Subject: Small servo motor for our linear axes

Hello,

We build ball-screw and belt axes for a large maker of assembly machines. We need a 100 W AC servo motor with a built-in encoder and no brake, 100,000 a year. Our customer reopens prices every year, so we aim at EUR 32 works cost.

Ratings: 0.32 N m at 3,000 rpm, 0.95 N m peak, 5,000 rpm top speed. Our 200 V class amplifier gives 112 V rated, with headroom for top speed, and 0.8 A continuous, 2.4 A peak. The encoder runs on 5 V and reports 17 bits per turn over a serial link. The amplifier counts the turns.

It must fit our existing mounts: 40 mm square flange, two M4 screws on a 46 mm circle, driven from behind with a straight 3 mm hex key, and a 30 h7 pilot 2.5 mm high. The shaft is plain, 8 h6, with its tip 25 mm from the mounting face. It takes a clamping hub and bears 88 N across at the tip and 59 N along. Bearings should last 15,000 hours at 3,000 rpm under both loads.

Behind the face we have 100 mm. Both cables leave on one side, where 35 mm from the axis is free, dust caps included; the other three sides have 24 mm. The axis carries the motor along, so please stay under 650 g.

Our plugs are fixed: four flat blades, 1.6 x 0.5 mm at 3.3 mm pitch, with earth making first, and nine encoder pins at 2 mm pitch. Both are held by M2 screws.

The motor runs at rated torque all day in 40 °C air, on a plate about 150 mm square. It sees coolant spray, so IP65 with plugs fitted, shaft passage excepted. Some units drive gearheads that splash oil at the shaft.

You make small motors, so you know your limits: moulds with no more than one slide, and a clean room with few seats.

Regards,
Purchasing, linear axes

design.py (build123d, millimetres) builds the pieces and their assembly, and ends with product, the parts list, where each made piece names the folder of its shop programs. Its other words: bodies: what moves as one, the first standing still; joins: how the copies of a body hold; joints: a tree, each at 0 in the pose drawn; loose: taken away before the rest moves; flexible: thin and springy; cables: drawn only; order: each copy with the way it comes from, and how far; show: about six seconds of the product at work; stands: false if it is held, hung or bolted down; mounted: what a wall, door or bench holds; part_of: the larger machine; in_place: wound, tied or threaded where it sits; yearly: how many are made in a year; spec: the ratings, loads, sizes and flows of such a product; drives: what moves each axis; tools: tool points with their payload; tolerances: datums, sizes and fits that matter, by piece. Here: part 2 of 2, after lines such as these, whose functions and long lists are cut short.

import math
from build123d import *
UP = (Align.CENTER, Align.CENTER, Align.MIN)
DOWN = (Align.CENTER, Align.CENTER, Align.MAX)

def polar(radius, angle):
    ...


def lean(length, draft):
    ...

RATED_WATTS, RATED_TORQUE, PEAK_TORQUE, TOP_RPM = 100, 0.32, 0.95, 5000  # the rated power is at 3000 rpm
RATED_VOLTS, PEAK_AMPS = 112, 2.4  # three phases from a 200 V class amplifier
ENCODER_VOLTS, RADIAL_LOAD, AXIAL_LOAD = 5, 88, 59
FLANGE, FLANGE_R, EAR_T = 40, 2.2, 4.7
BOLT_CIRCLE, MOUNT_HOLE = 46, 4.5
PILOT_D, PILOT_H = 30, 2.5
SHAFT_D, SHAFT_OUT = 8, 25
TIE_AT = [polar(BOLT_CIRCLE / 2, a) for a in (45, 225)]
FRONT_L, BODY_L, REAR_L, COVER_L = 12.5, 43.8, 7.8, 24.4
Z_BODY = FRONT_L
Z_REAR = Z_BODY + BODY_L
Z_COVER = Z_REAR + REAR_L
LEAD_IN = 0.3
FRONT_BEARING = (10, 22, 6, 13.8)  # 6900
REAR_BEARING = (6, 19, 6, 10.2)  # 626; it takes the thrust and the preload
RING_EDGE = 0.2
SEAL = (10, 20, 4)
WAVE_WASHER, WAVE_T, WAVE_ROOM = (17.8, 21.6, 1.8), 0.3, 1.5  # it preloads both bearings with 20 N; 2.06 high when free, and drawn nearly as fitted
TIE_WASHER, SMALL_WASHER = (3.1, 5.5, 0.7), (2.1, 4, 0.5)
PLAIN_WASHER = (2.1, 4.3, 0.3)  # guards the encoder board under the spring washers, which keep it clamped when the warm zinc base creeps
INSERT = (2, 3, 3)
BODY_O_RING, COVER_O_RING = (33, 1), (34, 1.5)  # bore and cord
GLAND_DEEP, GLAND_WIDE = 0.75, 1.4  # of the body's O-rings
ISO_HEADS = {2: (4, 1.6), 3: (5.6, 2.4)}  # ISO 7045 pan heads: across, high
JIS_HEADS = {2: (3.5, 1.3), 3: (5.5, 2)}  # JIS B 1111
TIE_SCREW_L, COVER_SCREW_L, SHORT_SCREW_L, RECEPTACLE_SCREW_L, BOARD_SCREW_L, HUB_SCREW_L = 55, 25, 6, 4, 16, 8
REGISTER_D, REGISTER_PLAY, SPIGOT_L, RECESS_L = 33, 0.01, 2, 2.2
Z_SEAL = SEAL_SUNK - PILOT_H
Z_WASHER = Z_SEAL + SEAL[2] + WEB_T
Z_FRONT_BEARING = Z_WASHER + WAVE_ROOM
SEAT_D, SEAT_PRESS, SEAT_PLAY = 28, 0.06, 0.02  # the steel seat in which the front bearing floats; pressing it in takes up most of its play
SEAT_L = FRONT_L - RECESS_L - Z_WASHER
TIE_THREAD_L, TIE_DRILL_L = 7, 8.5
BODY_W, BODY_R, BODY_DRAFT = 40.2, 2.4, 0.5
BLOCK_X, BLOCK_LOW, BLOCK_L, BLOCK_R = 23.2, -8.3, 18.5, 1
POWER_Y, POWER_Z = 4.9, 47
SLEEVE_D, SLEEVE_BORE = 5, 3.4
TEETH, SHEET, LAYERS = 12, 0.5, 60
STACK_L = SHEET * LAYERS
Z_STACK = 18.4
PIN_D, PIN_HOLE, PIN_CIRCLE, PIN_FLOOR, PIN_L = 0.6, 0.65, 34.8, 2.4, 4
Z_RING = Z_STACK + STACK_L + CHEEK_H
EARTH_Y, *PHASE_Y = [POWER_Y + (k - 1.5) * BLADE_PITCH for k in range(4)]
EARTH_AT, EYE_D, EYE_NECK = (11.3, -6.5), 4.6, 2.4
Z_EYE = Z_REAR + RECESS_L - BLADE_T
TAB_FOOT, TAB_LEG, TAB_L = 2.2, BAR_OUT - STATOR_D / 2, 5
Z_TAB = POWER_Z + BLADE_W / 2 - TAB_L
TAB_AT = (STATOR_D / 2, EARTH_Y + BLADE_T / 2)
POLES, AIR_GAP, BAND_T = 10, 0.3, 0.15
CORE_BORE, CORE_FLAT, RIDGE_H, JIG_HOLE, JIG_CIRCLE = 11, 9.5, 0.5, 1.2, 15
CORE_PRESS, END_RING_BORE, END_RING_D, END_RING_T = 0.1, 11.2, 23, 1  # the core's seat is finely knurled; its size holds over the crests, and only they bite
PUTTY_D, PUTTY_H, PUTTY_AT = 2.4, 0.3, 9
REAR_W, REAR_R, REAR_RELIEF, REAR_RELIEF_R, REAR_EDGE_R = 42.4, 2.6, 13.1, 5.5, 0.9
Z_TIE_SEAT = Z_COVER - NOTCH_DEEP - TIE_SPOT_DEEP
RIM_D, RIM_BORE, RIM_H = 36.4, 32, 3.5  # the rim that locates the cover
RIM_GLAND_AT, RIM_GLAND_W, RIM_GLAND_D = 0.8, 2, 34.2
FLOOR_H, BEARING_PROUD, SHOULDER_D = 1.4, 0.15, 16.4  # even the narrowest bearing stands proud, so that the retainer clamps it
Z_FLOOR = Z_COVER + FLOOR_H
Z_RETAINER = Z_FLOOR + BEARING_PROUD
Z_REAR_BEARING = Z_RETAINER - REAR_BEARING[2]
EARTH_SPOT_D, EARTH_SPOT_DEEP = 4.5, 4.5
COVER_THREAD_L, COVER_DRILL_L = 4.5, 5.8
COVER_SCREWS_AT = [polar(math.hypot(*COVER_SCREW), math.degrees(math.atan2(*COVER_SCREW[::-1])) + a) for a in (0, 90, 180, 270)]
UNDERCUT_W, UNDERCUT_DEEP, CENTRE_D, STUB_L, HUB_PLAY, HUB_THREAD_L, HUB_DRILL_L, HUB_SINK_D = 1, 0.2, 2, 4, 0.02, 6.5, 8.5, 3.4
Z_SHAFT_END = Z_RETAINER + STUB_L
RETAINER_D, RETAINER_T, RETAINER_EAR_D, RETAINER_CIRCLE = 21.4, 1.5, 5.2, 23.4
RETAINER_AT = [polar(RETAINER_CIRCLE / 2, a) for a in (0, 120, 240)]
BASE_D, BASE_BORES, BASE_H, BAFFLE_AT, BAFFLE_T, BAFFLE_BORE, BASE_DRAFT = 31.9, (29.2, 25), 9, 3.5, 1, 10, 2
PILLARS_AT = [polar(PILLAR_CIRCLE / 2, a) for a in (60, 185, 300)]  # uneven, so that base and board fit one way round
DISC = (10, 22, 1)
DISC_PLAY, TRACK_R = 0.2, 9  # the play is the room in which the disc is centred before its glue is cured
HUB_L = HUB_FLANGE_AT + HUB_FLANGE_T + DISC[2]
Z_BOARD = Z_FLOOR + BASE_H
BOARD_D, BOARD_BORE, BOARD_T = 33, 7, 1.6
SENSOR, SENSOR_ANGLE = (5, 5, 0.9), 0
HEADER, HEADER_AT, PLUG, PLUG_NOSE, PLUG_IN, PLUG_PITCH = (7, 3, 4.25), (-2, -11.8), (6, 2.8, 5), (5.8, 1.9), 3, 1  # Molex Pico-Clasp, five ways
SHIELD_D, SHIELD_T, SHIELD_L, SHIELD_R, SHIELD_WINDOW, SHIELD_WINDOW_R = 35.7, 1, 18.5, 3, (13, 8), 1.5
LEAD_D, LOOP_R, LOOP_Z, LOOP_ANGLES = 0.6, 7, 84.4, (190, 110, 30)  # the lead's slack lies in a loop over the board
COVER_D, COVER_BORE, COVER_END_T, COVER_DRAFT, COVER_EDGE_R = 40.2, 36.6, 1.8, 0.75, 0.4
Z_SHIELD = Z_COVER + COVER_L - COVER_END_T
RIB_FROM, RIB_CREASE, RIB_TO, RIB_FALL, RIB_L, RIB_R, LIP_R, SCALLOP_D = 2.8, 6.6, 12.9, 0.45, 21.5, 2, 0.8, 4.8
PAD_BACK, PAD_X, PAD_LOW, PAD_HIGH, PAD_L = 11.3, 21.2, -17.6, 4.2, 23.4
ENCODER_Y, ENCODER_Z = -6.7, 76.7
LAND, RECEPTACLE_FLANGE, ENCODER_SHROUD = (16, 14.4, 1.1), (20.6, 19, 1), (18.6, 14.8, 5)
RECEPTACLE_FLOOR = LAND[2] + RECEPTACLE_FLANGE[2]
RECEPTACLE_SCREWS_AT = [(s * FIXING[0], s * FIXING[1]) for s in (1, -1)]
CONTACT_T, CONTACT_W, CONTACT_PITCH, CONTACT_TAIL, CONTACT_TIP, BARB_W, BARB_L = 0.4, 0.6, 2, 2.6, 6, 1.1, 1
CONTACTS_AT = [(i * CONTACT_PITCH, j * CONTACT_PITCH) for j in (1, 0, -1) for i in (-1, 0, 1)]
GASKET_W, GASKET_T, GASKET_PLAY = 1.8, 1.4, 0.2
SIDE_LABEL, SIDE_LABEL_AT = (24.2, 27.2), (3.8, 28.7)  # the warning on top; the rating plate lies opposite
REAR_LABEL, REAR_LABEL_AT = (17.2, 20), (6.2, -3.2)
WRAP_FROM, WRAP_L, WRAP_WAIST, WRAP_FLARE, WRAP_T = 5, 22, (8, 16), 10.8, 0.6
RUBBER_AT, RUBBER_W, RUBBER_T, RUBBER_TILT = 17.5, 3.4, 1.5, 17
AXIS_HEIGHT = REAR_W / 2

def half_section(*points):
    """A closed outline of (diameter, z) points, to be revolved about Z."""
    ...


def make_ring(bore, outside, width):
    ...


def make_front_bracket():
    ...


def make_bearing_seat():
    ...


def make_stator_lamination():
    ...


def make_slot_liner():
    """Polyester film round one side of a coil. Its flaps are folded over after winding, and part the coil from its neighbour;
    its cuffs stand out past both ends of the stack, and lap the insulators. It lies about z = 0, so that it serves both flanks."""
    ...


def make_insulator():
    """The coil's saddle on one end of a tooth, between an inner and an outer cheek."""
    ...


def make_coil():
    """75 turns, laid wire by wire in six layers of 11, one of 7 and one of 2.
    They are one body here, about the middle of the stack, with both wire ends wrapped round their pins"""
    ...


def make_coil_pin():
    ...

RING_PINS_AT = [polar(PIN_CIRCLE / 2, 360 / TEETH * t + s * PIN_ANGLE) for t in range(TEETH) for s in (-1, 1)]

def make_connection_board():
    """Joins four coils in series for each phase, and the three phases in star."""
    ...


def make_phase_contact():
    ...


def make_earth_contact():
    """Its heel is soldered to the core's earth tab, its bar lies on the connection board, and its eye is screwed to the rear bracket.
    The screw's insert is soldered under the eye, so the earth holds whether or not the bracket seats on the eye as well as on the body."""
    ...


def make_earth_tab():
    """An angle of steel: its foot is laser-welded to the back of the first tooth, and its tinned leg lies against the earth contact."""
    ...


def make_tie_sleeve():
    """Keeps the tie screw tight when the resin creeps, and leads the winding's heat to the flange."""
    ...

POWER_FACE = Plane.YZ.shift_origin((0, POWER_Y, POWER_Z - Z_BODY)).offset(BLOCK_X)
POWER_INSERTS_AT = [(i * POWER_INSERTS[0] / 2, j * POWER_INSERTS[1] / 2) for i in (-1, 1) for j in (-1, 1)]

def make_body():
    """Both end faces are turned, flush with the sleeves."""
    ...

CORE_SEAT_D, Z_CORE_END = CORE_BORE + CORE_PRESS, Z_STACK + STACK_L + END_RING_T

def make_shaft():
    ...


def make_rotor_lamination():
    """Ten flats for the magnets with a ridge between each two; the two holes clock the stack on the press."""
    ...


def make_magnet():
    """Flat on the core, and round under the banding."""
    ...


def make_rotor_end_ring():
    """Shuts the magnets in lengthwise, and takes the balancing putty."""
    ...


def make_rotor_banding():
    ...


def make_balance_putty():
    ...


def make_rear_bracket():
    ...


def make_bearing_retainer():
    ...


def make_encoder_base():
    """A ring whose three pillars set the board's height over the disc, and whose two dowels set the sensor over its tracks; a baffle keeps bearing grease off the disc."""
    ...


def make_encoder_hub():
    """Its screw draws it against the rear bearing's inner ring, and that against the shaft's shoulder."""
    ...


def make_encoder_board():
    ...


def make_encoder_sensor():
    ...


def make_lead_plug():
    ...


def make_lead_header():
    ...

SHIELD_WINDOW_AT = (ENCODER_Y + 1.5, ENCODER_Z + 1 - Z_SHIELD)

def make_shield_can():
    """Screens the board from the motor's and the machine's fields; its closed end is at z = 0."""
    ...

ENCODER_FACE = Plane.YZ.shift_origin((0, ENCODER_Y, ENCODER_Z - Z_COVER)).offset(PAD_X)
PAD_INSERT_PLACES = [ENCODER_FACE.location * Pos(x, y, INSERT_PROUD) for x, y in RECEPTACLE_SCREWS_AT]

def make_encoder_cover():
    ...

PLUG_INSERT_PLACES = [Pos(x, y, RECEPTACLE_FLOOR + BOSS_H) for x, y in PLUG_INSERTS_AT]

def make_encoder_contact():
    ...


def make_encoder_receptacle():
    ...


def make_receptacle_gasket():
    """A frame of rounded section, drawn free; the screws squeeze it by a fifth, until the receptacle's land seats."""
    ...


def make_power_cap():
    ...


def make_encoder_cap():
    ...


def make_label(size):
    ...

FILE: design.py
def make_side_label():
    return make_label(SIDE_LABEL)


def make_rear_label():
    return make_label(REAR_LABEL)


def make_shaft_wrap():
    """Clear film that guards the greased shaft end until the motor is coupled; its folds aren't drawn"""
    inside = [(WRAP_FLARE - 2 * WRAP_T, 0), (SHAFT_D, -WRAP_WAIST[0]), (SHAFT_D, -WRAP_WAIST[1]), (WRAP_FLARE - 2 * WRAP_T, -WRAP_L)]
    with BuildPart() as wrap:
        revolve(half_section(*inside, *[(d + 2 * WRAP_T, z) for d, z in inside[::-1]]), Axis.Z)
    return wrap.part


def make_rubber_band():
    """Two turns that cross, and the loop at their end, as one body"""
    waist = SHAFT_D / 2 + WRAP_T
    with BuildPart() as band:
        for tilt, more in ((RUBBER_TILT, 0), (-RUBBER_TILT, 0.3)):
            with BuildPart(mode=Mode.PRIVATE) as turn:
                Cylinder(waist + RUBBER_T + more, RUBBER_W)
                fillet(turn.edges().filter_by(GeomType.CIRCLE), RUBBER_T / 2)
            with Locations(Rot(0, tilt, 0)):
                add(turn.part)
        with Locations(Location((*polar(waist + RUBBER_T, 75), 0), (0, 60, 75))):
            Torus(RUBBER_T, RUBBER_T / 2)
        Cylinder(waist, 4 * RUBBER_W, mode=Mode.SUBTRACT)
    return band.part


# ---------------------------------------------------------------- standard parts

def make_screw(d, length, heads=ISO_HEADS):
    """A pan head screw with a cross recess."""
    across, high = heads[d]
    with BuildPart() as screw:
        Cylinder(across / 2, high, align=UP)
        fillet(screw.edges().sort_by(Axis.Z)[-1], 0.55 * high)
        Cylinder(d / 2, length, align=DOWN)
        chamfer(screw.edges().sort_by(Axis.Z)[0], 0.12 * d)
        for plane in (Plane.XZ, Plane.YZ):
            with BuildSketch(plane):
                Polygon((-0.28 * across, high), (-0.08 * across, 0.3 * high), (0.08 * across, 0.3 * high), (0.28 * across, high), align=None)
            extrude(amount=0.06 * across, both=True, mode=Mode.SUBTRACT)
    return screw.part


def make_spring_washer(bore, outside, thickness):
    with BuildPart() as washer:
        add(make_ring(bore, outside, thickness))
        Box(outside, thickness / 2, thickness, align=(Align.MIN, Align.CENTER, Align.MIN), mode=Mode.SUBTRACT)
    return washer.part


def make_insert():
    with BuildPart() as insert:
        Cylinder(INSERT[1] / 2, INSERT[2], align=DOWN)
        Cylinder(INSERT[0] / 2, INSERT[2], align=DOWN, mode=Mode.SUBTRACT)
    return insert.part


def ball_track(bore, outside, width, play=0):
    with BuildPart() as track:
        with Locations((0, 0, width / 2)):
            Torus((bore + outside) / 4, 0.26 * (outside - bore) / 2 + play)
    return track.part


def make_inner_ring(bore, outside, width, ring):
    with BuildPart() as inner:
        add(make_ring(bore, ring, width))
        chamfer(inner.edges().filter_by(GeomType.CIRCLE).group_by(SortBy.RADIUS)[0], RING_EDGE)
        add(ball_track(bore, outside, width, 0.02), mode=Mode.SUBTRACT)
    return inner.part


def make_outer_ring(bore, outside, width, ring):
    """With both shields, and the balls as one ring that runs in the inner ring's groove"""
    rim, shield = outside - (ring - bore), ring + 0.4
    with BuildPart() as outer:
        revolve(half_section((shield, LEAD_IN), (rim, LEAD_IN), (rim, 0), (outside, 0), (outside, width), (rim, width), (rim, width - LEAD_IN), (shield, width - LEAD_IN)), Axis.Z)
        chamfer(outer.edges().filter_by(GeomType.CIRCLE).group_by(SortBy.RADIUS)[-1], RING_EDGE)
        add(ball_track(bore, outside, width))
    return outer.part


def make_oil_seal():
    """A springless lip seal; its open side, at z = 0, faces the oil outside."""
    bore, outside, width = SEAL
    with BuildPart() as seal:
        revolve(half_section((outside - 0.6, 0), (outside, 0.3), (outside, width - 0.3), (outside - 0.6, width), (bore + 2.4, width), (bore + 2, width - 1.4), (bore, 1), (bore + 1.2, 0.4), (bore + 3.4, 0.4),
                             (bore + 4, width - 1.2), (outside - 3.4, width - 1.2), (outside - 3, 0)), Axis.Z)
    return seal.part


def make_wave_washer():
    bore, outside, high = WAVE_WASHER
    wave = (high - WAVE_T) / 2
    rims = [Edge.make_spline([(*polar(d / 2, a), wave + wave * math.cos(math.radians(3 * a))) for a in range(0, 360, 10)], periodic=True) for d in (bore, outside)]
    with BuildPart() as washer:
        extrude(Face.make_surface_from_curves(*rims), amount=WAVE_T, dir=(0, 0, 1))
    return washer.part


def make_o_ring(bore, cord):
    with BuildPart() as ring:
        Torus((bore + cord) / 2, cord / 2)
    return ring.part


# ---------------------------------------------------------------- places

MOTOR = Plane((0, 0, AXIS_HEIGHT), x_dir=(-1, 0, 0), z_dir=(0, 1, 0)).location
OVER = Rot(180, 0, 0)
Z_MIDDLE, Z_STACK_END, Z_PARTS = Z_STACK + STACK_L / 2, Z_STACK + STACK_L, Z_BOARD + BOARD_T


def at(z, x=0, y=0):
    return MOTOR * Pos(x, y, z)


def world(x, y, z):
    return [round(v, 3) for v in (MOTOR * Pos(x, y, z)).position]


def heading(x, y, z):
    return [-x, z, y]


if __name__ == "__main__":
    teeth = [MOTOR * Rot(0, 0, 360 / TEETH * t) for t in range(TEETH)]
    power, encoder = at(Z_BODY) * POWER_FACE.location, at(Z_COVER) * ENCODER_FACE.location
    label_face = Pos(SIDE_LABEL_AT[0], BODY_W / 2 - lean(Z_REAR - SIDE_LABEL_AT[1], BODY_DRAFT), SIDE_LABEL_AT[1]) * Rot(-90 - BODY_DRAFT, 0, 0)
    stator_lamination, rotor_lamination, slot_liner, insulator, coil = make_stator_lamination(), make_rotor_lamination(), make_slot_liner(), make_insulator(), make_coil()
    coil_pin, magnet, phase_contact, encoder_contact, putty = make_coil_pin(), make_magnet(), make_phase_contact(), make_encoder_contact(), make_balance_putty()
    tie_sleeve, insert, body_o_ring, end_ring = make_tie_sleeve(), make_insert(), make_o_ring(*BODY_O_RING), make_rotor_end_ring()
    tie_screw, cover_screw, short_screw = make_screw(3, TIE_SCREW_L, JIS_HEADS), make_screw(2, COVER_SCREW_L, JIS_HEADS), make_screw(2, SHORT_SCREW_L)
    board_screw, receptacle_screw, side_label = make_screw(2, BOARD_SCREW_L), make_screw(2, RECEPTACLE_SCREW_L), make_side_label()
    tie_washer, small_washer, plain_washer = make_spring_washer(*TIE_WASHER), make_spring_washer(*SMALL_WASHER), make_ring(*PLAIN_WASHER)
    assembly = Compound(children=[
        at(0) * make_front_bracket(),  # Front bracket-1
        at(Z_WASHER) * make_bearing_seat(),  # Front bearing seat-1
        at(Z_SEAL) * make_oil_seal(),  # Oil seal-1
        at(Z_WASHER - (WAVE_WASHER[2] - WAVE_ROOM) / 2) * make_wave_washer(),  # Wave washer-1
        at(Z_FRONT_BEARING) * make_outer_ring(*FRONT_BEARING),  # Front bearing outer ring-1
        at(Z_FRONT_BEARING) * make_inner_ring(*FRONT_BEARING),  # Front bearing inner ring-1
        at(Z_BODY) * make_body(),  # Stator body-1
        *[tooth * Pos(0, 0, Z_STACK + k * SHEET) * stator_lamination for tooth in teeth for k in range(LAYERS)],  # Stator lamination
        *[tooth * Pos(0, 0, Z_MIDDLE) * side * slot_liner for tooth in teeth for side in (Rot(), OVER)],  # Slot liner
        *[tooth * end * insulator for tooth in teeth for end in (Pos(0, 0, Z_STACK) * OVER, Pos(0, 0, Z_STACK_END))],  # Insulator
        *[tooth * Pos(0, 0, Z_MIDDLE) * coil for tooth in teeth],  # Stator coil
        *[at(Z_STACK_END + PIN_FLOOR, x, y) * coil_pin for x, y in RING_PINS_AT],  # Coil pin
        at(Z_RING) * make_connection_board(),  # Connection board-1
        *[at(POWER_Z, 0, y) * phase_contact for y in PHASE_Y],  # Phase contact
        at(POWER_Z, 0, EARTH_Y) * make_earth_contact(),  # Earth contact-1
        at(Z_TAB, *TAB_AT) * make_earth_tab(),  # Earth tab-1
        *[at(Z_BODY, x, y) * tie_sleeve for x, y in TIE_AT],  # Tie sleeve
        *[power * Pos(x, y) * insert for x, y in POWER_INSERTS_AT],  # Insert
        at(Z_EYE, *EARTH_AT) * insert,  # Insert-5
        *[encoder * place * insert for place in PLUG_INSERT_PLACES],  # Insert
        *[at(Z_COVER) * place * insert for place in PAD_INSERT_PLACES],  # Insert
        *[at(z) * body_o_ring for z in (Z_BODY - GLAND_DEEP / 2, Z_REAR + GLAND_DEEP / 2)],  # Body O-ring
        at(0) * make_shaft(),  # Shaft-1
        *[at(Z_STACK + k * SHEET) * rotor_lamination for k in range(LAYERS)],  # Rotor lamination
        *[at(Z_STACK) * pole * magnet for pole in PolarLocations(CORE_FLAT, POLES)],  # Rotor magnet
        at(Z_STACK) * make_rotor_banding(),  # Rotor banding-1
        *[at(z) * end_ring for z in (Z_STACK - END_RING_T, Z_STACK_END)],  # Rotor end ring
        at(Z_STACK - END_RING_T, 0, PUTTY_AT) * OVER * putty,  # Balance putty-1
        at(Z_STACK_END + END_RING_T, 0, -PUTTY_AT) * putty,  # Balance putty-2
        at(Z_REAR) * make_rear_bracket(),  # Rear bracket-1
        *[at(Z_TIE_SEAT, x, y) * tie_washer for x, y in TIE_AT],  # Tie screw spring washer
        *[at(Z_TIE_SEAT + TIE_WASHER[2], x, y) * tie_screw for x, y in TIE_AT],  # Tie screw
        at(Z_FLOOR - EARTH_SPOT_DEEP, *EARTH_AT) * small_washer,  # Earth screw spring washer-1
        at(Z_FLOOR - EARTH_SPOT_DEEP + SMALL_WASHER[2], *EARTH_AT) * short_screw,  # Earth screw-1
        at(Z_REAR_BEARING) * make_outer_ring(*REAR_BEARING),  # Rear bearing outer ring-1
        at(Z_REAR_BEARING) * make_inner_ring(*REAR_BEARING),  # Rear bearing inner ring-1
        at(Z_RETAINER) * make_bearing_retainer(),  # Bearing retainer-1
        *[at(Z_RETAINER + RETAINER_T, x, y) * short_screw for x, y in RETAINER_AT],  # Retainer screw
        at(Z_FLOOR) * make_encoder_base(),  # Encoder base-1
        at(Z_RETAINER) * make_encoder_hub(),  # Encoder hub-1
        at(Z_RETAINER + HUB_L - DISC[2]) * make_ring(*DISC),  # Encoder code disc-1
        at(Z_RETAINER + HUB_L) * make_screw(3, HUB_SCREW_L),  # Hub screw-1
        at(Z_BOARD) * make_encoder_board(),  # Encoder board-1
        at(Z_BOARD, *polar(TRACK_R, SENSOR_ANGLE)) * make_encoder_sensor(),  # Encoder sensor-1
        at(Z_PARTS, *HEADER_AT) * make_lead_header(),  # Lead header-1
        at(Z_PARTS + HEADER[2] - PLUG_IN, *HEADER_AT) * make_lead_plug(),  # Lead plug-1
        *[at(Z_PARTS, x, y) * plain_washer for x, y in PILLARS_AT],  # Board screw plain washer
        *[at(Z_PARTS + PLAIN_WASHER[2], x, y) * small_washer for x, y in PILLARS_AT],  # Board screw spring washer
        *[at(Z_PARTS + PLAIN_WASHER[2] + SMALL_WASHER[2], x, y) * board_screw for x, y in PILLARS_AT],  # Board screw
        at(Z_COVER + RIM_GLAND_AT + RIM_GLAND_W / 2) * make_o_ring(*COVER_O_RING),  # Cover O-ring-1
        at(Z_COVER) * make_encoder_cover(),  # Encoder cover-1
        at(Z_SHIELD) * make_shield_can(),  # Shield can-1
        *[at(Z_COVER + RIB_L, x, y) * small_washer for x, y in COVER_SCREWS_AT],  # Cover screw spring washer
        *[at(Z_COVER + RIB_L + SMALL_WASHER[2], x, y) * cover_screw for x, y in COVER_SCREWS_AT],  # Cover screw
        encoder * Pos(0, 0, (LAND[2] - GASKET_T) / 2) * make_receptacle_gasket(),  # Receptacle gasket-1
        encoder * make_encoder_receptacle(),  # Encoder receptacle-1
        *[encoder * Pos(x, y) * encoder_contact for x, y in CONTACTS_AT],  # Encoder contact
        *[encoder * Pos(x, y, RECEPTACLE_FLOOR) * receptacle_screw for x, y in RECEPTACLE_SCREWS_AT],  # Receptacle screw
        power * make_power_cap(),  # Power cap-1
        encoder * Pos(0, 0, RECEPTACLE_FLOOR) * make_encoder_cap(),  # Encoder cap-1
        *[MOTOR * Rot(0, 0, side) * label_face * side_label for side in (0, 180)],  # Side label
        at(Z_COVER + COVER_L, *REAR_LABEL_AT) * make_rear_label(),  # Rear label-1
        at(-WRAP_FROM) * make_shaft_wrap(),  # Shaft wrap-1
        at(-RUBBER_AT) * make_rubber_band(),  # Rubber band-1
    ])


# ---------------------------------------------------------------- product

def copies(name, first, last):
    return [f"{name}-{k}" for k in range(first, last + 1)]


def made(folder, material, finish, **more):
    return {"folder": folder, "material": material, "finish": finish, **more}


def thread(d, pitch, places, start, end):
    return [{"male": False, "d": d, "pitch": pitch, "from": [x, y, start], "to": [x, y, end]} for x, y in places]


def long_screw(d, pitch, length, grams):
    return {"bought": f"cross-recessed pan head screw JIS B 1111 M{d} x {length}", "material": "steel", "finish": "zinc steel", "grams": grams,
            "threads": [{"male": True, "d": d, "pitch": pitch, "from": [0, 0, 0], "to": [0, 0, -length]}]}


def put(names, way=(0, 0, 1), travel=30):
    return {"put": [names] if isinstance(names, str) else names, "from": heading(*way), "travel": travel}


def chain(names, how):
    return [[a, b, how] for a, b in zip(names, names[1:])]


FROM_FRONT, FROM_SIDE = (0, 0, -1), (1, 0, 0)
STACKS = [copies("Stator lamination", t * LAYERS + 1, (t + 1) * LAYERS) for t in range(TEETH)]
CORE = copies("Rotor lamination", 1, LAYERS)
END_RINGS = copies("Rotor end ring", 1, 2)
MAGNETS = copies("Rotor magnet", 1, POLES)
POWER_CONTACTS = ["Earth contact-1", *copies("Phase contact", 1, 3)]
CONTACTS = copies("Encoder contact", 1, len(CONTACTS_AT))
SMALL_SPRING_WASHER = {"bought": "spring lock washer M2, JIS B 1188, 2.1 x 4 x 0.5, captive on its screw", "material": "spring steel", "finish": "zinc steel", "grams": 0.04}
EARTHED_SHEETS = STACKS[0][math.ceil((Z_TAB - Z_STACK) / SHEET):int((Z_TAB + TAB_L - Z_STACK) / SHEET)]


def tooth_parts(t):
    return [copies(name, 2 * t + 1, 2 * t + 2) for name in ("Slot liner", "Insulator", "Coil pin")]


def tooth_steps(t):
    liners, insulators, pins = tooth_parts(t)
    across = polar(1, 360 / TEETH * t + 90)
    return {"group": f"tooth {t + 1}", "steps": [
        {"put": STACKS[t][:1]}, *[put(name, travel=2) for name in STACKS[t][1:]], *([put("Earth tab-1", FROM_SIDE, 5)] if t == 0 else []),
        put(liners[0], (*across, 0), 6), put(liners[1], (-across[0], -across[1], 0), 6),
        put(insulators[0], FROM_FRONT, 5), put(insulators[1], travel=5), put(pins, travel=5),
        {"put": [f"Stator coil-{t + 1}"], "in_place": "wound"}]}


def tooth_joins(t):
    """Backing varnish bonds the sheets, and impregnating varnish the liners. Each laser weld runs the whole length of its seam, and is listed at the two end sheets"""
    liners, insulators, pins = tooth_parts(t)
    stack, coil = STACKS[t], f"Stator coil-{t + 1}"
    return [*chain(stack, "glue"), *[[stack[k], STACKS[t - 1][k], "weld"] for k in (0, -1)],
            *[[coil, insulator, "tie"] for insulator in insulators], *[[liner, coil, "glue"] for liner in liners],
            *[[pin, other, how] for pin in pins for other, how in ((insulators[1], "glue"), (coil, "solder"), ("Connection board-1", "solder"))],
            *[["Stator body-1", name, "overmould"] for name in (*stack, *insulators, *pins, coil)]]


def lead(way, contact, colour):
    """One wire of the encoder's lead, from the plug on the board to a contact's tail; its loop lets the cover lie beside the motor while it is plugged in."""
    x, y = HEADER_AT[0] + (3 - way) * PLUG_PITCH, HEADER_AT[1]
    u, v = CONTACTS_AT[contact - 1]
    loop = [["frame", world(*polar(LOOP_R + way * (LEAD_D + 0.1), a), LOOP_Z), heading(*polar(1, a - 90), 0)] for a in LOOP_ANGLES]
    over_edge = [["frame", world(BOARD_D / 2 - LEAD_D, ENCODER_Y + u + LEAD_D, Z_PARTS + 2 * LEAD_D), heading(0.6, 0, -0.8)]] if ENCODER_Z + v < Z_PARTS else []
    return {"d": LEAD_D, "finish": f"{colour} plastic", "through": [
        ["frame", world(x, y, Z_PARTS + HEADER[2] - PLUG_IN + PLUG[2]), heading(0, 0, 1)], *loop, *over_edge,
        ["frame", world(PAD_X - CONTACT_TAIL, ENCODER_Y + u, ENCODER_Z + v), heading(1, 0, 0)]]}


def drain_wire(contact):
    """From the shield's contact to the edge of the can's window."""
    u, v = CONTACTS_AT[contact - 1]
    radius, edge = (SHIELD_D - SHIELD_T) / 2, SHIELD_WINDOW_AT[0] + SHIELD_WINDOW[0] / 2
    return {"d": LEAD_D / 2, "finish": "tin", "through": [
        ["frame", world(PAD_X - CONTACT_TAIL, ENCODER_Y + u, ENCODER_Z + v), heading(-1, 0, 0)],
        ["frame", world(math.sqrt(radius ** 2 - edge ** 2), edge, ENCODER_Z), heading(0, 1, 0)]]}


def fit(d, z, size, **more):
    return {"at": [d / 2, 0, round(z, 2)], "size": size, **more}


def depths(*faces):
    """The turned faces, each at a (diameter, z), that set the O-rings' squeeze and the bearings' clamp and preload."""
    return [{"at": [d / 2, 0, round(z, 2)], "place": 0.02} for d, z in faces]


product = {
    "name": "AC servo motor, 100 W, 40 mm flange",
    "yearly": 100000,
    "pieces": {
        "Front bracket": made("front_bracket", "aluminium A380", "aluminium", threads=thread(3, 0.5, TIE_AT, FRONT_L, FRONT_L - TIE_THREAD_L)),
        "Front bearing seat": made("bearing_seat", "free-cutting steel 11SMnPb30", "steel"),
        "Stator body": made("stator_body", "bakelite", "#3d4143 plastic"),
        "Stator lamination": made("stator_lamination", "electrical steel M400-50A", "steel"),
        "Slot liner": {"bought": "polyester slot insulation film 0.125, class B, creased and cut from the reel", "material": "PET", "finish": "white plastic", "grams": 0.073, "flexible": True},
        "Insulator": made("insulator", "PPS-GF40", "#e6dcc0 plastic"),
        "Stator coil": {"bought": "enamelled copper winding wire 0.28 mm, grade 1, class F, 6 m: 75 turns, 1.7 ohm", "material": "copper", "finish": "copper", "grams": 3.4},
        "Coil pin": {"bought": "tinned brass terminal pin 0.6 x 4", "material": "brass", "finish": "tin", "grams": 0.01},
        "Connection board": made("connection_board", "FR4", "green"),
        "Phase contact": made("phase_contact", "brass C260", "tin"),
        "Earth contact": made("earth_contact", "brass C260", "tin"),
        "Earth tab": made("earth_tab", "steel DC01", "tin"),
        "Tie sleeve": made("tie_sleeve", "brass C360", "brass"),
        "Insert": {"bought": "INSERT M2x3"},
        "Shaft": made("shaft", "steel C45", "steel", threads=thread(3, 0.5, [(0, 0)], Z_SHAFT_END, Z_SHAFT_END - HUB_THREAD_L)),
        "Rotor lamination": made("rotor_lamination", "electrical steel M400-50A", "steel"),
        "Rotor end ring": made("rotor_end_ring", "brass C260", "brass"),
        "Rotor magnet": {"bought": "neodymium magnet segment N45SH, 5.6 x 2.05 x 29.5, nickel-plated", "material": "neodymium", "finish": "nickel", "grams": 2.4},
        "Rotor banding": {"bought": "resin-impregnated glass banding tape 0.15", "material": "glass fibre", "finish": "#d9cf9f plastic", "grams": 0.61},
        "Balance putty": {"bought": "epoxy balancing putty", "material": "epoxy", "finish": "#3a6fb0 plastic", "grams": 0.007},
        "Front bearing outer ring": {"bought": "BEARING 6900"},
        "Front bearing inner ring": {"bought": "BEARING 6900"},
        "Rear bearing outer ring": {"bought": "BEARING 626"},
        "Rear bearing inner ring": {"bought": "BEARING 626"},
        "Wave washer": {"bought": "wave spring washer for bearing 608, 21.6 x 17.8 x 0.3, 20 N at 1.5 high", "material": "spring steel", "finish": "bright steel", "grams": 0.277, "flexible": True},
        "Oil seal": {"bought": "rotary shaft seal 10 x 20 x 4, springless, nbr", "material": "rubber", "finish": "black rubber", "grams": 1.8},
        "Body O-ring": {"bought": "ORING 33x1"},
        "Cover O-ring": {"bought": "ORING 34x1.5"},
        "Rear bracket": made("rear_bracket", "aluminium A380", "#17191b gloss paint", threads=[
            *thread(2, 0.4, RETAINER_AT + PILLARS_AT, Z_FLOOR - Z_REAR, RECESS_L), *thread(2, 0.4, COVER_SCREWS_AT, REAR_L, REAR_L - COVER_THREAD_L)]),
        "Tie screw": long_screw(3, 0.5, TIE_SCREW_L, 3.1),
        "Tie screw spring washer": {"bought": "spring lock washer M3, JIS B 1188, 3.1 x 5.5 x 0.7, captive on its screw", "material": "spring steel", "finish": "zinc steel", "grams": 0.1},
        "Earth screw": {"bought": f"ISO7045 M2x{SHORT_SCREW_L}"},
        "Earth screw spring washer": SMALL_SPRING_WASHER,
        "Bearing retainer": made("bearing_retainer", "structural steel S355", "zinc steel"),
        "Retainer screw": {"bought": f"ISO7045 M2x{SHORT_SCREW_L}"},
        "Encoder base": made("encoder_base", "zinc", "zinc"),
        "Encoder hub": made("encoder_hub", "brass C360", "brass"),
        "Encoder code disc": {"bought": "reflective encoder code disc, chrome on glass, 22 x 10 x 1, 512 lines and an absolute code track", "material": "glass", "finish": "chrome", "grams": 0.75},
        "Hub screw": {"bought": f"ISO7045 M3x{HUB_SCREW_L}"},
        "Encoder board": made("encoder_board", "FR4", "green"),
        "Encoder sensor": {"bought": "reflective optical absolute encoder IC with LED, interpolator and error correction, 17 bits, SPI, QFN 5 x 5, 3.3 V, to 125 C", "material": "epoxy", "finish": "black plastic", "grams": 0.06},
        "Lead header": {"bought": "Molex Pico-Clasp header 501331-0507, 5 ways, 1 A, to 105 C", "material": "PA6", "finish": "#efe8d6 plastic", "grams": 0.1},
        "Lead plug": {"bought": "Molex Pico-Clasp plug 501330-0500 with crimp contacts, 5 ways, 1 A, to 105 C", "material": "PBT", "finish": "white plastic", "grams": 0.06},
        "Board screw": {"bought": f"ISO7045 M2x{BOARD_SCREW_L}"},
        "Board screw plain washer": {"bought": "plain washer M2, JIS B 1188, 2.1 x 4.3 x 0.3, captive on its screw", "material": "steel", "finish": "zinc steel", "grams": 0.026},
        "Board screw spring washer": SMALL_SPRING_WASHER,
        "Encoder cover": made("encoder_cover", "PBT-GF30 V0", "#25282b plastic"),
        "Shield can": made("shield_can", "steel DC01", "tin"),
        "Cover screw": long_screw(2, 0.4, COVER_SCREW_L, 0.7),
        "Cover screw spring washer": SMALL_SPRING_WASHER,
        "Receptacle gasket": made("receptacle_gasket", "rubber NBR", "black rubber"),
        "Encoder receptacle": made("encoder_receptacle", "PBT-GF30 V0", "black plastic"),
        "Encoder contact": made("encoder_contact", "brass C260", "gold"),
        "Receptacle screw": {"bought": f"ISO7045 M2x{RECEPTACLE_SCREW_L}"},
        "Power cap": made("power_cap", "TPE", "#1d1e20 plastic"),
        "Encoder cap": made("encoder_cap", "TPE", "#1d1e20 plastic"),
        "Side label": made("side_label", "PET", "white plastic"),
        "Rear label": made("rear_label", "PET", "white plastic"),
        "Shaft wrap": {"bought": "clear polyethylene film, rolled to a sleeve", "material": "LDPE", "finish": "clear", "grams": 0.2, "flexible": True},
        "Rubber band": {"bought": "rubber band 3 x 1.5", "material": "rubber", "finish": "#e09a1e rubber", "grams": 0.4},
    },
    "bodies": {
        "frame": ["Front bracket-1"],
        "rotor": ["Shaft-1", *CORE, *END_RINGS, *MAGNETS, "Rotor banding-1", *copies("Balance putty", 1, 2), "Front bearing inner ring-1", "Rear bearing inner ring-1",
                  "Encoder hub-1", "Encoder code disc-1", "Hub screw-1"],
        "wrap": ["Shaft wrap-1", "Rubber band-1"], "power cap": ["Power cap-1"], "encoder cap": ["Encoder cap-1"],
    },

    "joins": [
        *[join for t in range(TEETH) for join in tooth_joins(t)],
        *[[name, "Connection board-1", "solder"] for name in POWER_CONTACTS[1:]],
        *[["Earth tab-1", name, "weld"] for name in EARTHED_SHEETS], ["Earth contact-1", "Earth tab-1", "solder"],
        ["Insert-5", "Earth contact-1", "solder"],  # on a pin that centres it under the tinned eye and keeps its thread clean, before the body is moulded
        *[["Stator body-1", name, "overmould"] for name in ("Connection board-1", *POWER_CONTACTS, "Earth tab-1", *copies("Tie sleeve", 1, 2), *copies("Insert", 1, 5))],
        *[[name, "Shaft-1", "press"] for name in (*CORE, "Front bearing inner ring-1", "Rear bearing inner ring-1")],
        # One coat of epoxy bonds each magnet to all the sheets under it, to the ring on which it stands and to the banding; it is listed at ring and banding
        *[[name, other, "glue"] for name in MAGNETS for other in (END_RINGS[0], "Rotor banding-1")],
        [END_RINGS[0], CORE[0], "glue"], [END_RINGS[1], CORE[-1], "glue"], ["Balance putty-1", END_RINGS[0], "glue"], ["Balance putty-2", END_RINGS[1], "glue"],
        ["Front bearing seat-1", "Front bracket-1", "press"], ["Oil seal-1", "Front bracket-1", "press"], ["Encoder code disc-1", "Encoder hub-1", "glue"],
        ["Encoder sensor-1", "Encoder board-1", "solder"], ["Lead header-1", "Encoder board-1", "solder"],
        ["Lead plug-1", "Lead header-1", "press"],  # a friction lock that is pulled by hand
        *[["Encoder receptacle-1", name, "overmould"] for name in (*CONTACTS, *copies("Insert", 6, 7))],
        *[["Encoder cover-1", name, "overmould"] for name in copies("Insert", 8, 9)],
        ["Shield can-1", "Encoder cover-1", "glue"], *[[name, "Stator body-1", "glue"] for name in copies("Side label", 1, 2)], ["Rear label-1", "Encoder cover-1", "glue"],
        ["Rubber band-1", "Shaft wrap-1", "tie"],
        # The board's screws and all that have no spring washer have thread lock, which a driver breaks
        ["Hub screw-1", "Shaft-1", "glue"], *[[name, "Rear bracket-1", "glue"] for name in (*copies("Retainer screw", 1, 3), *copies("Board screw", 1, 3))],
        *[[screw, insert, "glue"] for screw, insert in zip(copies("Receptacle screw", 1, 2), copies("Insert", 8, 9))],
    ],
    "joints": [{"name": "shaft", "type": "hinge", "on": "frame", "moves": "rotor", "at": world(0, 0, 0), "axis": heading(*FROM_FRONT)},
               {"name": "wrap off", "type": "slide", "on": "rotor", "moves": "wrap", "at": world(0, 0, -RUBBER_AT), "axis": heading(*FROM_FRONT), "range": [0, WRAP_L], "loose": True},
               {"name": "power cap off", "type": "slide", "on": "frame", "moves": "power cap", "at": world(BLOCK_X, POWER_Y, POWER_Z), "axis": heading(*FROM_SIDE), "range": [0, 12], "loose": True},
               {"name": "encoder cap off", "type": "slide", "on": "frame", "moves": "encoder cap", "at": world(PAD_X, ENCODER_Y, ENCODER_Z), "axis": heading(*FROM_SIDE), "range": [0, 12], "loose": True}],
    "drives": [{"joint": "shaft", "by": ["Stator body-1", "Rotor banding-1"], "rated": RATED_TORQUE, "peak": PEAK_TORQUE, "speed": TOP_RPM * 360 / 60, "brake": False}],
    "tools": [{"on": "Shaft-1", "at": world(0, 0, -SHAFT_OUT), "payload_kg": round(RADIAL_LOAD / 9.81, 1)}],
    # Electrics. The amplifier stands in the machine's cabinet, and its two cables end at the receptacles.
    #   U, V, W: from the amplifier's bridge, 112 V, 0.8 A rated and 2.4 A peak, by the three phase contacts (0.35 mm2 at their legs) and the
    #       connection board's 1 mm tracks to four coils in series a phase, in star.
    #   Earth: by the earth contact to the tab on the stator core and, through its soldered insert and screw, to the rear bracket; from there by both tie screws,
    #       whose washers bear on bare spot faces, and both sleeves to the front bracket.
    #   5 V, under 0.15 A: from the amplifier, by encoder contacts 3 (red) and 6 (black) and the lead to the encoder board's regulator.
    #   3.3 V: from that regulator to the sensor, the controller, its clock, the memory and the RS-485 driver.
    #   Position: by contacts 5 (blue) and 4 (white) to the amplifier's encoder input. Contact 9 takes the cable's shield to the board's screw (green) and the can.
    #   The angle is absolute within one turn; the amplifier counts the turns, so there is no battery line.
    #   The motor has no brake, fan or stop button: the amplifier brakes it, and the machine's contactor cuts the supply.
    "cables": [lead(1, 9, "green"), lead(2, 4, "white"), lead(3, 5, "blue"), lead(4, 6, "black"), lead(5, 3, "red"), drain_wire(9)],
    # The body, the encoder cover and its receptacle aren't pushed on: each is moulded round what goes before it in its group
    # The washers come captive on their screws, and a sheet is bonded into its stack in the press; each has a step here
    # The rotor is magnetised after balancing. A guide rod, passed through the rear bearing and screwed into the shaft's M3 hole, draws it into the stator
    # while a sliding collet holds the output end, so it never meets the bore; the rod's nut bears on the inner ring alone, and presses it home.
    # The disc goes on with its hub screwed tight. It is nudged under a camera until its track runs true to 0.003 on the motor's own bearings, and cured by UV light.
    # With the board on, the motor is run against a master encoder: the error that is left is stored in the memory, and so is the angle offset.
    "order": [
        *[tooth_steps(t) for t in range(TEETH)],
        {"group": "earth", "steps": [{"put": ["Earth contact-1"]}, put("Insert-5", FROM_FRONT, 5)]},
        {"group": "stator", "steps": [
            {"put": ["@tooth 1"]}, *[put(f"@tooth {t + 1}", travel=45) for t in range(1, TEETH)],
            put("Connection board-1", travel=5), put(POWER_CONTACTS[1:], FROM_FRONT, 5), put("@earth", FROM_SIDE, 15),
            put(copies("Tie sleeve", 1, 2), travel=50), put(copies("Insert", 1, 4), FROM_SIDE, 10), put("Stator body-1", travel=60)]},
        {"group": "rotor", "steps": [
            {"put": ["Shaft-1"]}, *[put(name, travel=60) for name in (END_RINGS[0], *CORE)],
            *[put(name, (*polar(1, 360 / POLES * k), 0), 5) for k, name in enumerate(MAGNETS)], put(END_RINGS[1], travel=60),
            {"put": ["Rotor banding-1"], "in_place": "wound"}, put("Balance putty-1", FROM_FRONT, 45), put("Balance putty-2"),
            put(["Front bearing inner ring-1", "Front bearing outer ring-1"], FROM_FRONT, 40)]},
        {"group": "rear end", "steps": [
            {"put": ["Rear bracket-1"]}, put(["Rear bearing inner ring-1", "Rear bearing outer ring-1"], travel=12), put("Bearing retainer-1", travel=8), put(copies("Retainer screw", 1, 3), travel=10)]},
        {"group": "front end", "steps": [{"put": ["Front bracket-1"]}, put("Front bearing seat-1", travel=12), put("Wave washer-1", travel=12)]},
        {"group": "board", "steps": [{"put": ["Encoder board-1"]}, put("Encoder sensor-1", FROM_FRONT, 5), put("Lead header-1", travel=5)]},
        {"group": "receptacle", "steps": [{"put": [*CONTACTS, *copies("Insert", 6, 7)]}, put("Encoder receptacle-1", FROM_SIDE, 10)]},
        {"group": "cover", "steps": [
            {"put": copies("Insert", 8, 9)}, put("Encoder cover-1"), put("Shield can-1", FROM_FRONT), put("Receptacle gasket-1", FROM_SIDE, 5), put("@receptacle", FROM_SIDE, 10),
            put(copies("Receptacle screw", 1, 2), FROM_SIDE, 15)]},
        {"put": ["@stator"]}, put("Body O-ring-2", travel=5), put("@rear end", travel=15), put("Earth screw spring washer-1", travel=15), put("Earth screw-1", travel=15),
        put("@rotor", FROM_FRONT, 65), put("Body O-ring-1", FROM_FRONT, 40), put("@front end", FROM_FRONT, 40),
        put(copies("Tie screw spring washer", 1, 2), travel=10), put(copies("Tie screw", 1, 2), travel=65),
        put("Cover O-ring-1", travel=8), put("Encoder base-1", travel=8), put("Encoder hub-1", travel=12), put("Hub screw-1", travel=12), put("Encoder code disc-1", travel=5),
        put("@board", travel=5), put(copies("Board screw plain washer", 1, 3), travel=5), put(copies("Board screw spring washer", 1, 3), travel=5),
        put(copies("Board screw", 1, 3), travel=22), put("Lead plug-1", travel=6), put("@cover"),
        put(copies("Cover screw spring washer", 1, 4), travel=5), put(copies("Cover screw", 1, 4)), put("Oil seal-1", FROM_FRONT),
        put("Side label-1", (0, 1, 0), 5), put("Side label-2", (0, -1, 0), 5), put("Rear label-1", travel=5), put(["Power cap-1", "Encoder cap-1"], FROM_SIDE, 10),
        put("Shaft wrap-1", FROM_FRONT), {"put": ["Rubber band-1"], "in_place": "wound"},
    ],
    "show": [{"move": {"shaft": 90}, "seconds": 0.6}, {"move": {"shaft": 180}, "seconds": 0.6}, {"move": {"shaft": -180}, "seconds": 1.2},
             {"move": {"shaft": 1440}, "seconds": 2.6, "steady": True}, {"move": {"shaft": 1080}, "seconds": 1}],
    "stands": False, "mounted": ["Front bracket-1"], "part_of": "machine axis",
    "tolerances": {
        "Front bracket": {"general": "ISO 2768-mK", "datums": [[FLANGE / 2 - 2, 0, 0], [PILOT_D / 2, 0, -1]], "features": [
            fit(PILOT_D, -1, "h7"), fit(SEAL[1], 0, "H8", position=0.04), fit(SEAT_D, Z_WASHER + 3, "H6", position=0.02), fit(REGISTER_D, FRONT_L - 1.5, "H7", position=0.02),
            *depths((FLANGE - 2, FRONT_L), (REGISTER_D + GLAND_WIDE, FRONT_L - GLAND_DEEP), (SEAL[1], Z_WASHER))]},
        "Front bearing seat": {"general": "ISO 2768-fH", "features": [fit(FRONT_BEARING[1] + SEAT_PLAY, SEAT_L / 2, "H6", ra=0.8), fit(SEAT_D + SEAT_PRESS, SEAT_L / 2, "h6")]},
        "Rear bracket": {"general": "ISO 2768-mK", "datums": [[REAR_W / 2 - 2, 0, 0], [REGISTER_D / 2, 0, 1.5]], "features": [
            fit(REGISTER_D, 1.5, "H7"), fit(REAR_BEARING[1], REAR_L - 2, "H6", position=0.02, ra=0.8), fit(RIM_BORE, REAR_L + 2.5, "H8", position=0.03),
            fit(RIM_D, REAR_L + RIM_GLAND_AT / 2, "h9"), fit(RIM_GLAND_D, REAR_L + RIM_GLAND_AT + RIM_GLAND_W / 2, "h9", position=0.05),
            *depths((REGISTER_D + GLAND_WIDE, GLAND_DEEP), (RIM_BORE - 2, RECESS_L), (SHOULDER_D + 1, Z_REAR_BEARING - Z_REAR), (RIM_BORE - 2, Z_FLOOR - Z_REAR))]},
        "Stator body": {"general": "ISO 2768-mK", "datums": [[BODY_W / 2 - 2, 0, 0], [(REGISTER_D - REGISTER_PLAY) / 2, 0, -1]], "features": [
            *[fit(REGISTER_D - REGISTER_PLAY, z, "h7", position=0.03) for z in (-1, BODY_L + 1)], *depths((REGISTER_D + GLAND_WIDE, BODY_L))]},
        "Tie sleeve": {"general": "ISO 2768-fH", "datums": [[(SLEEVE_D + SLEEVE_BORE) / 4, 0, 0]], "features": depths(((SLEEVE_D + SLEEVE_BORE) / 2, BODY_L))},
        "Encoder cover": {"general": "ISO 2768-mK", "features": [fit(COVER_BORE, RIM_GLAND_AT + RIM_GLAND_W / 2, [-0.1, 0.1])]},
        "Encoder base": {"general": "ISO 2768-fH", "features": [fit(BASE_D, RIM_H / 2, [-0.07, 0.07])]},
        "Shaft": {"general": "ISO 2768-fH", "features": [
            fit(SHAFT_D, -SHAFT_OUT / 2, "h6", position=0.02), fit(FRONT_BEARING[0], Z_FRONT_BEARING + 2, [0, 0.007], ra=0.3),
            fit(CORE_SEAT_D, Z_MIDDLE, "js9"), fit(REAR_BEARING[0], Z_REAR_BEARING + 3, [0, 0.006], ra=0.4), fit(REAR_BEARING[0] - HUB_PLAY, Z_RETAINER + STUB_L / 2, "h6")]},
        "Encoder hub": {"general": "ISO 2768-fH", "features": [fit(REAR_BEARING[0], 2, "H7"), fit(DISC[0] - DISC_PLAY, HUB_L - 0.6, "h8", position=0.02)]},
    },
    "spec": {"grams": 570, "volts": RATED_VOLTS, "watts": RATED_WATTS, "rpm": TOP_RPM, "ip": 65, "ambient": 40,
             "mates": [["Front bracket-1", f"PCD {BOLT_CIRCLE}"]],
             "loads": [{"on": "Shaft-1", "newtons": RADIAL_LOAD, "way": [0, 0, -1], "at": world(0, 0, -SHAFT_OUT)},
                       {"on": "Shaft-1", "newtons": AXIAL_LOAD, "way": heading(0, 0, 1), "at": world(0, 0, -SHAFT_OUT)},
                       {"joint": "shaft", "newton_metres": PEAK_TORQUE}]},
}
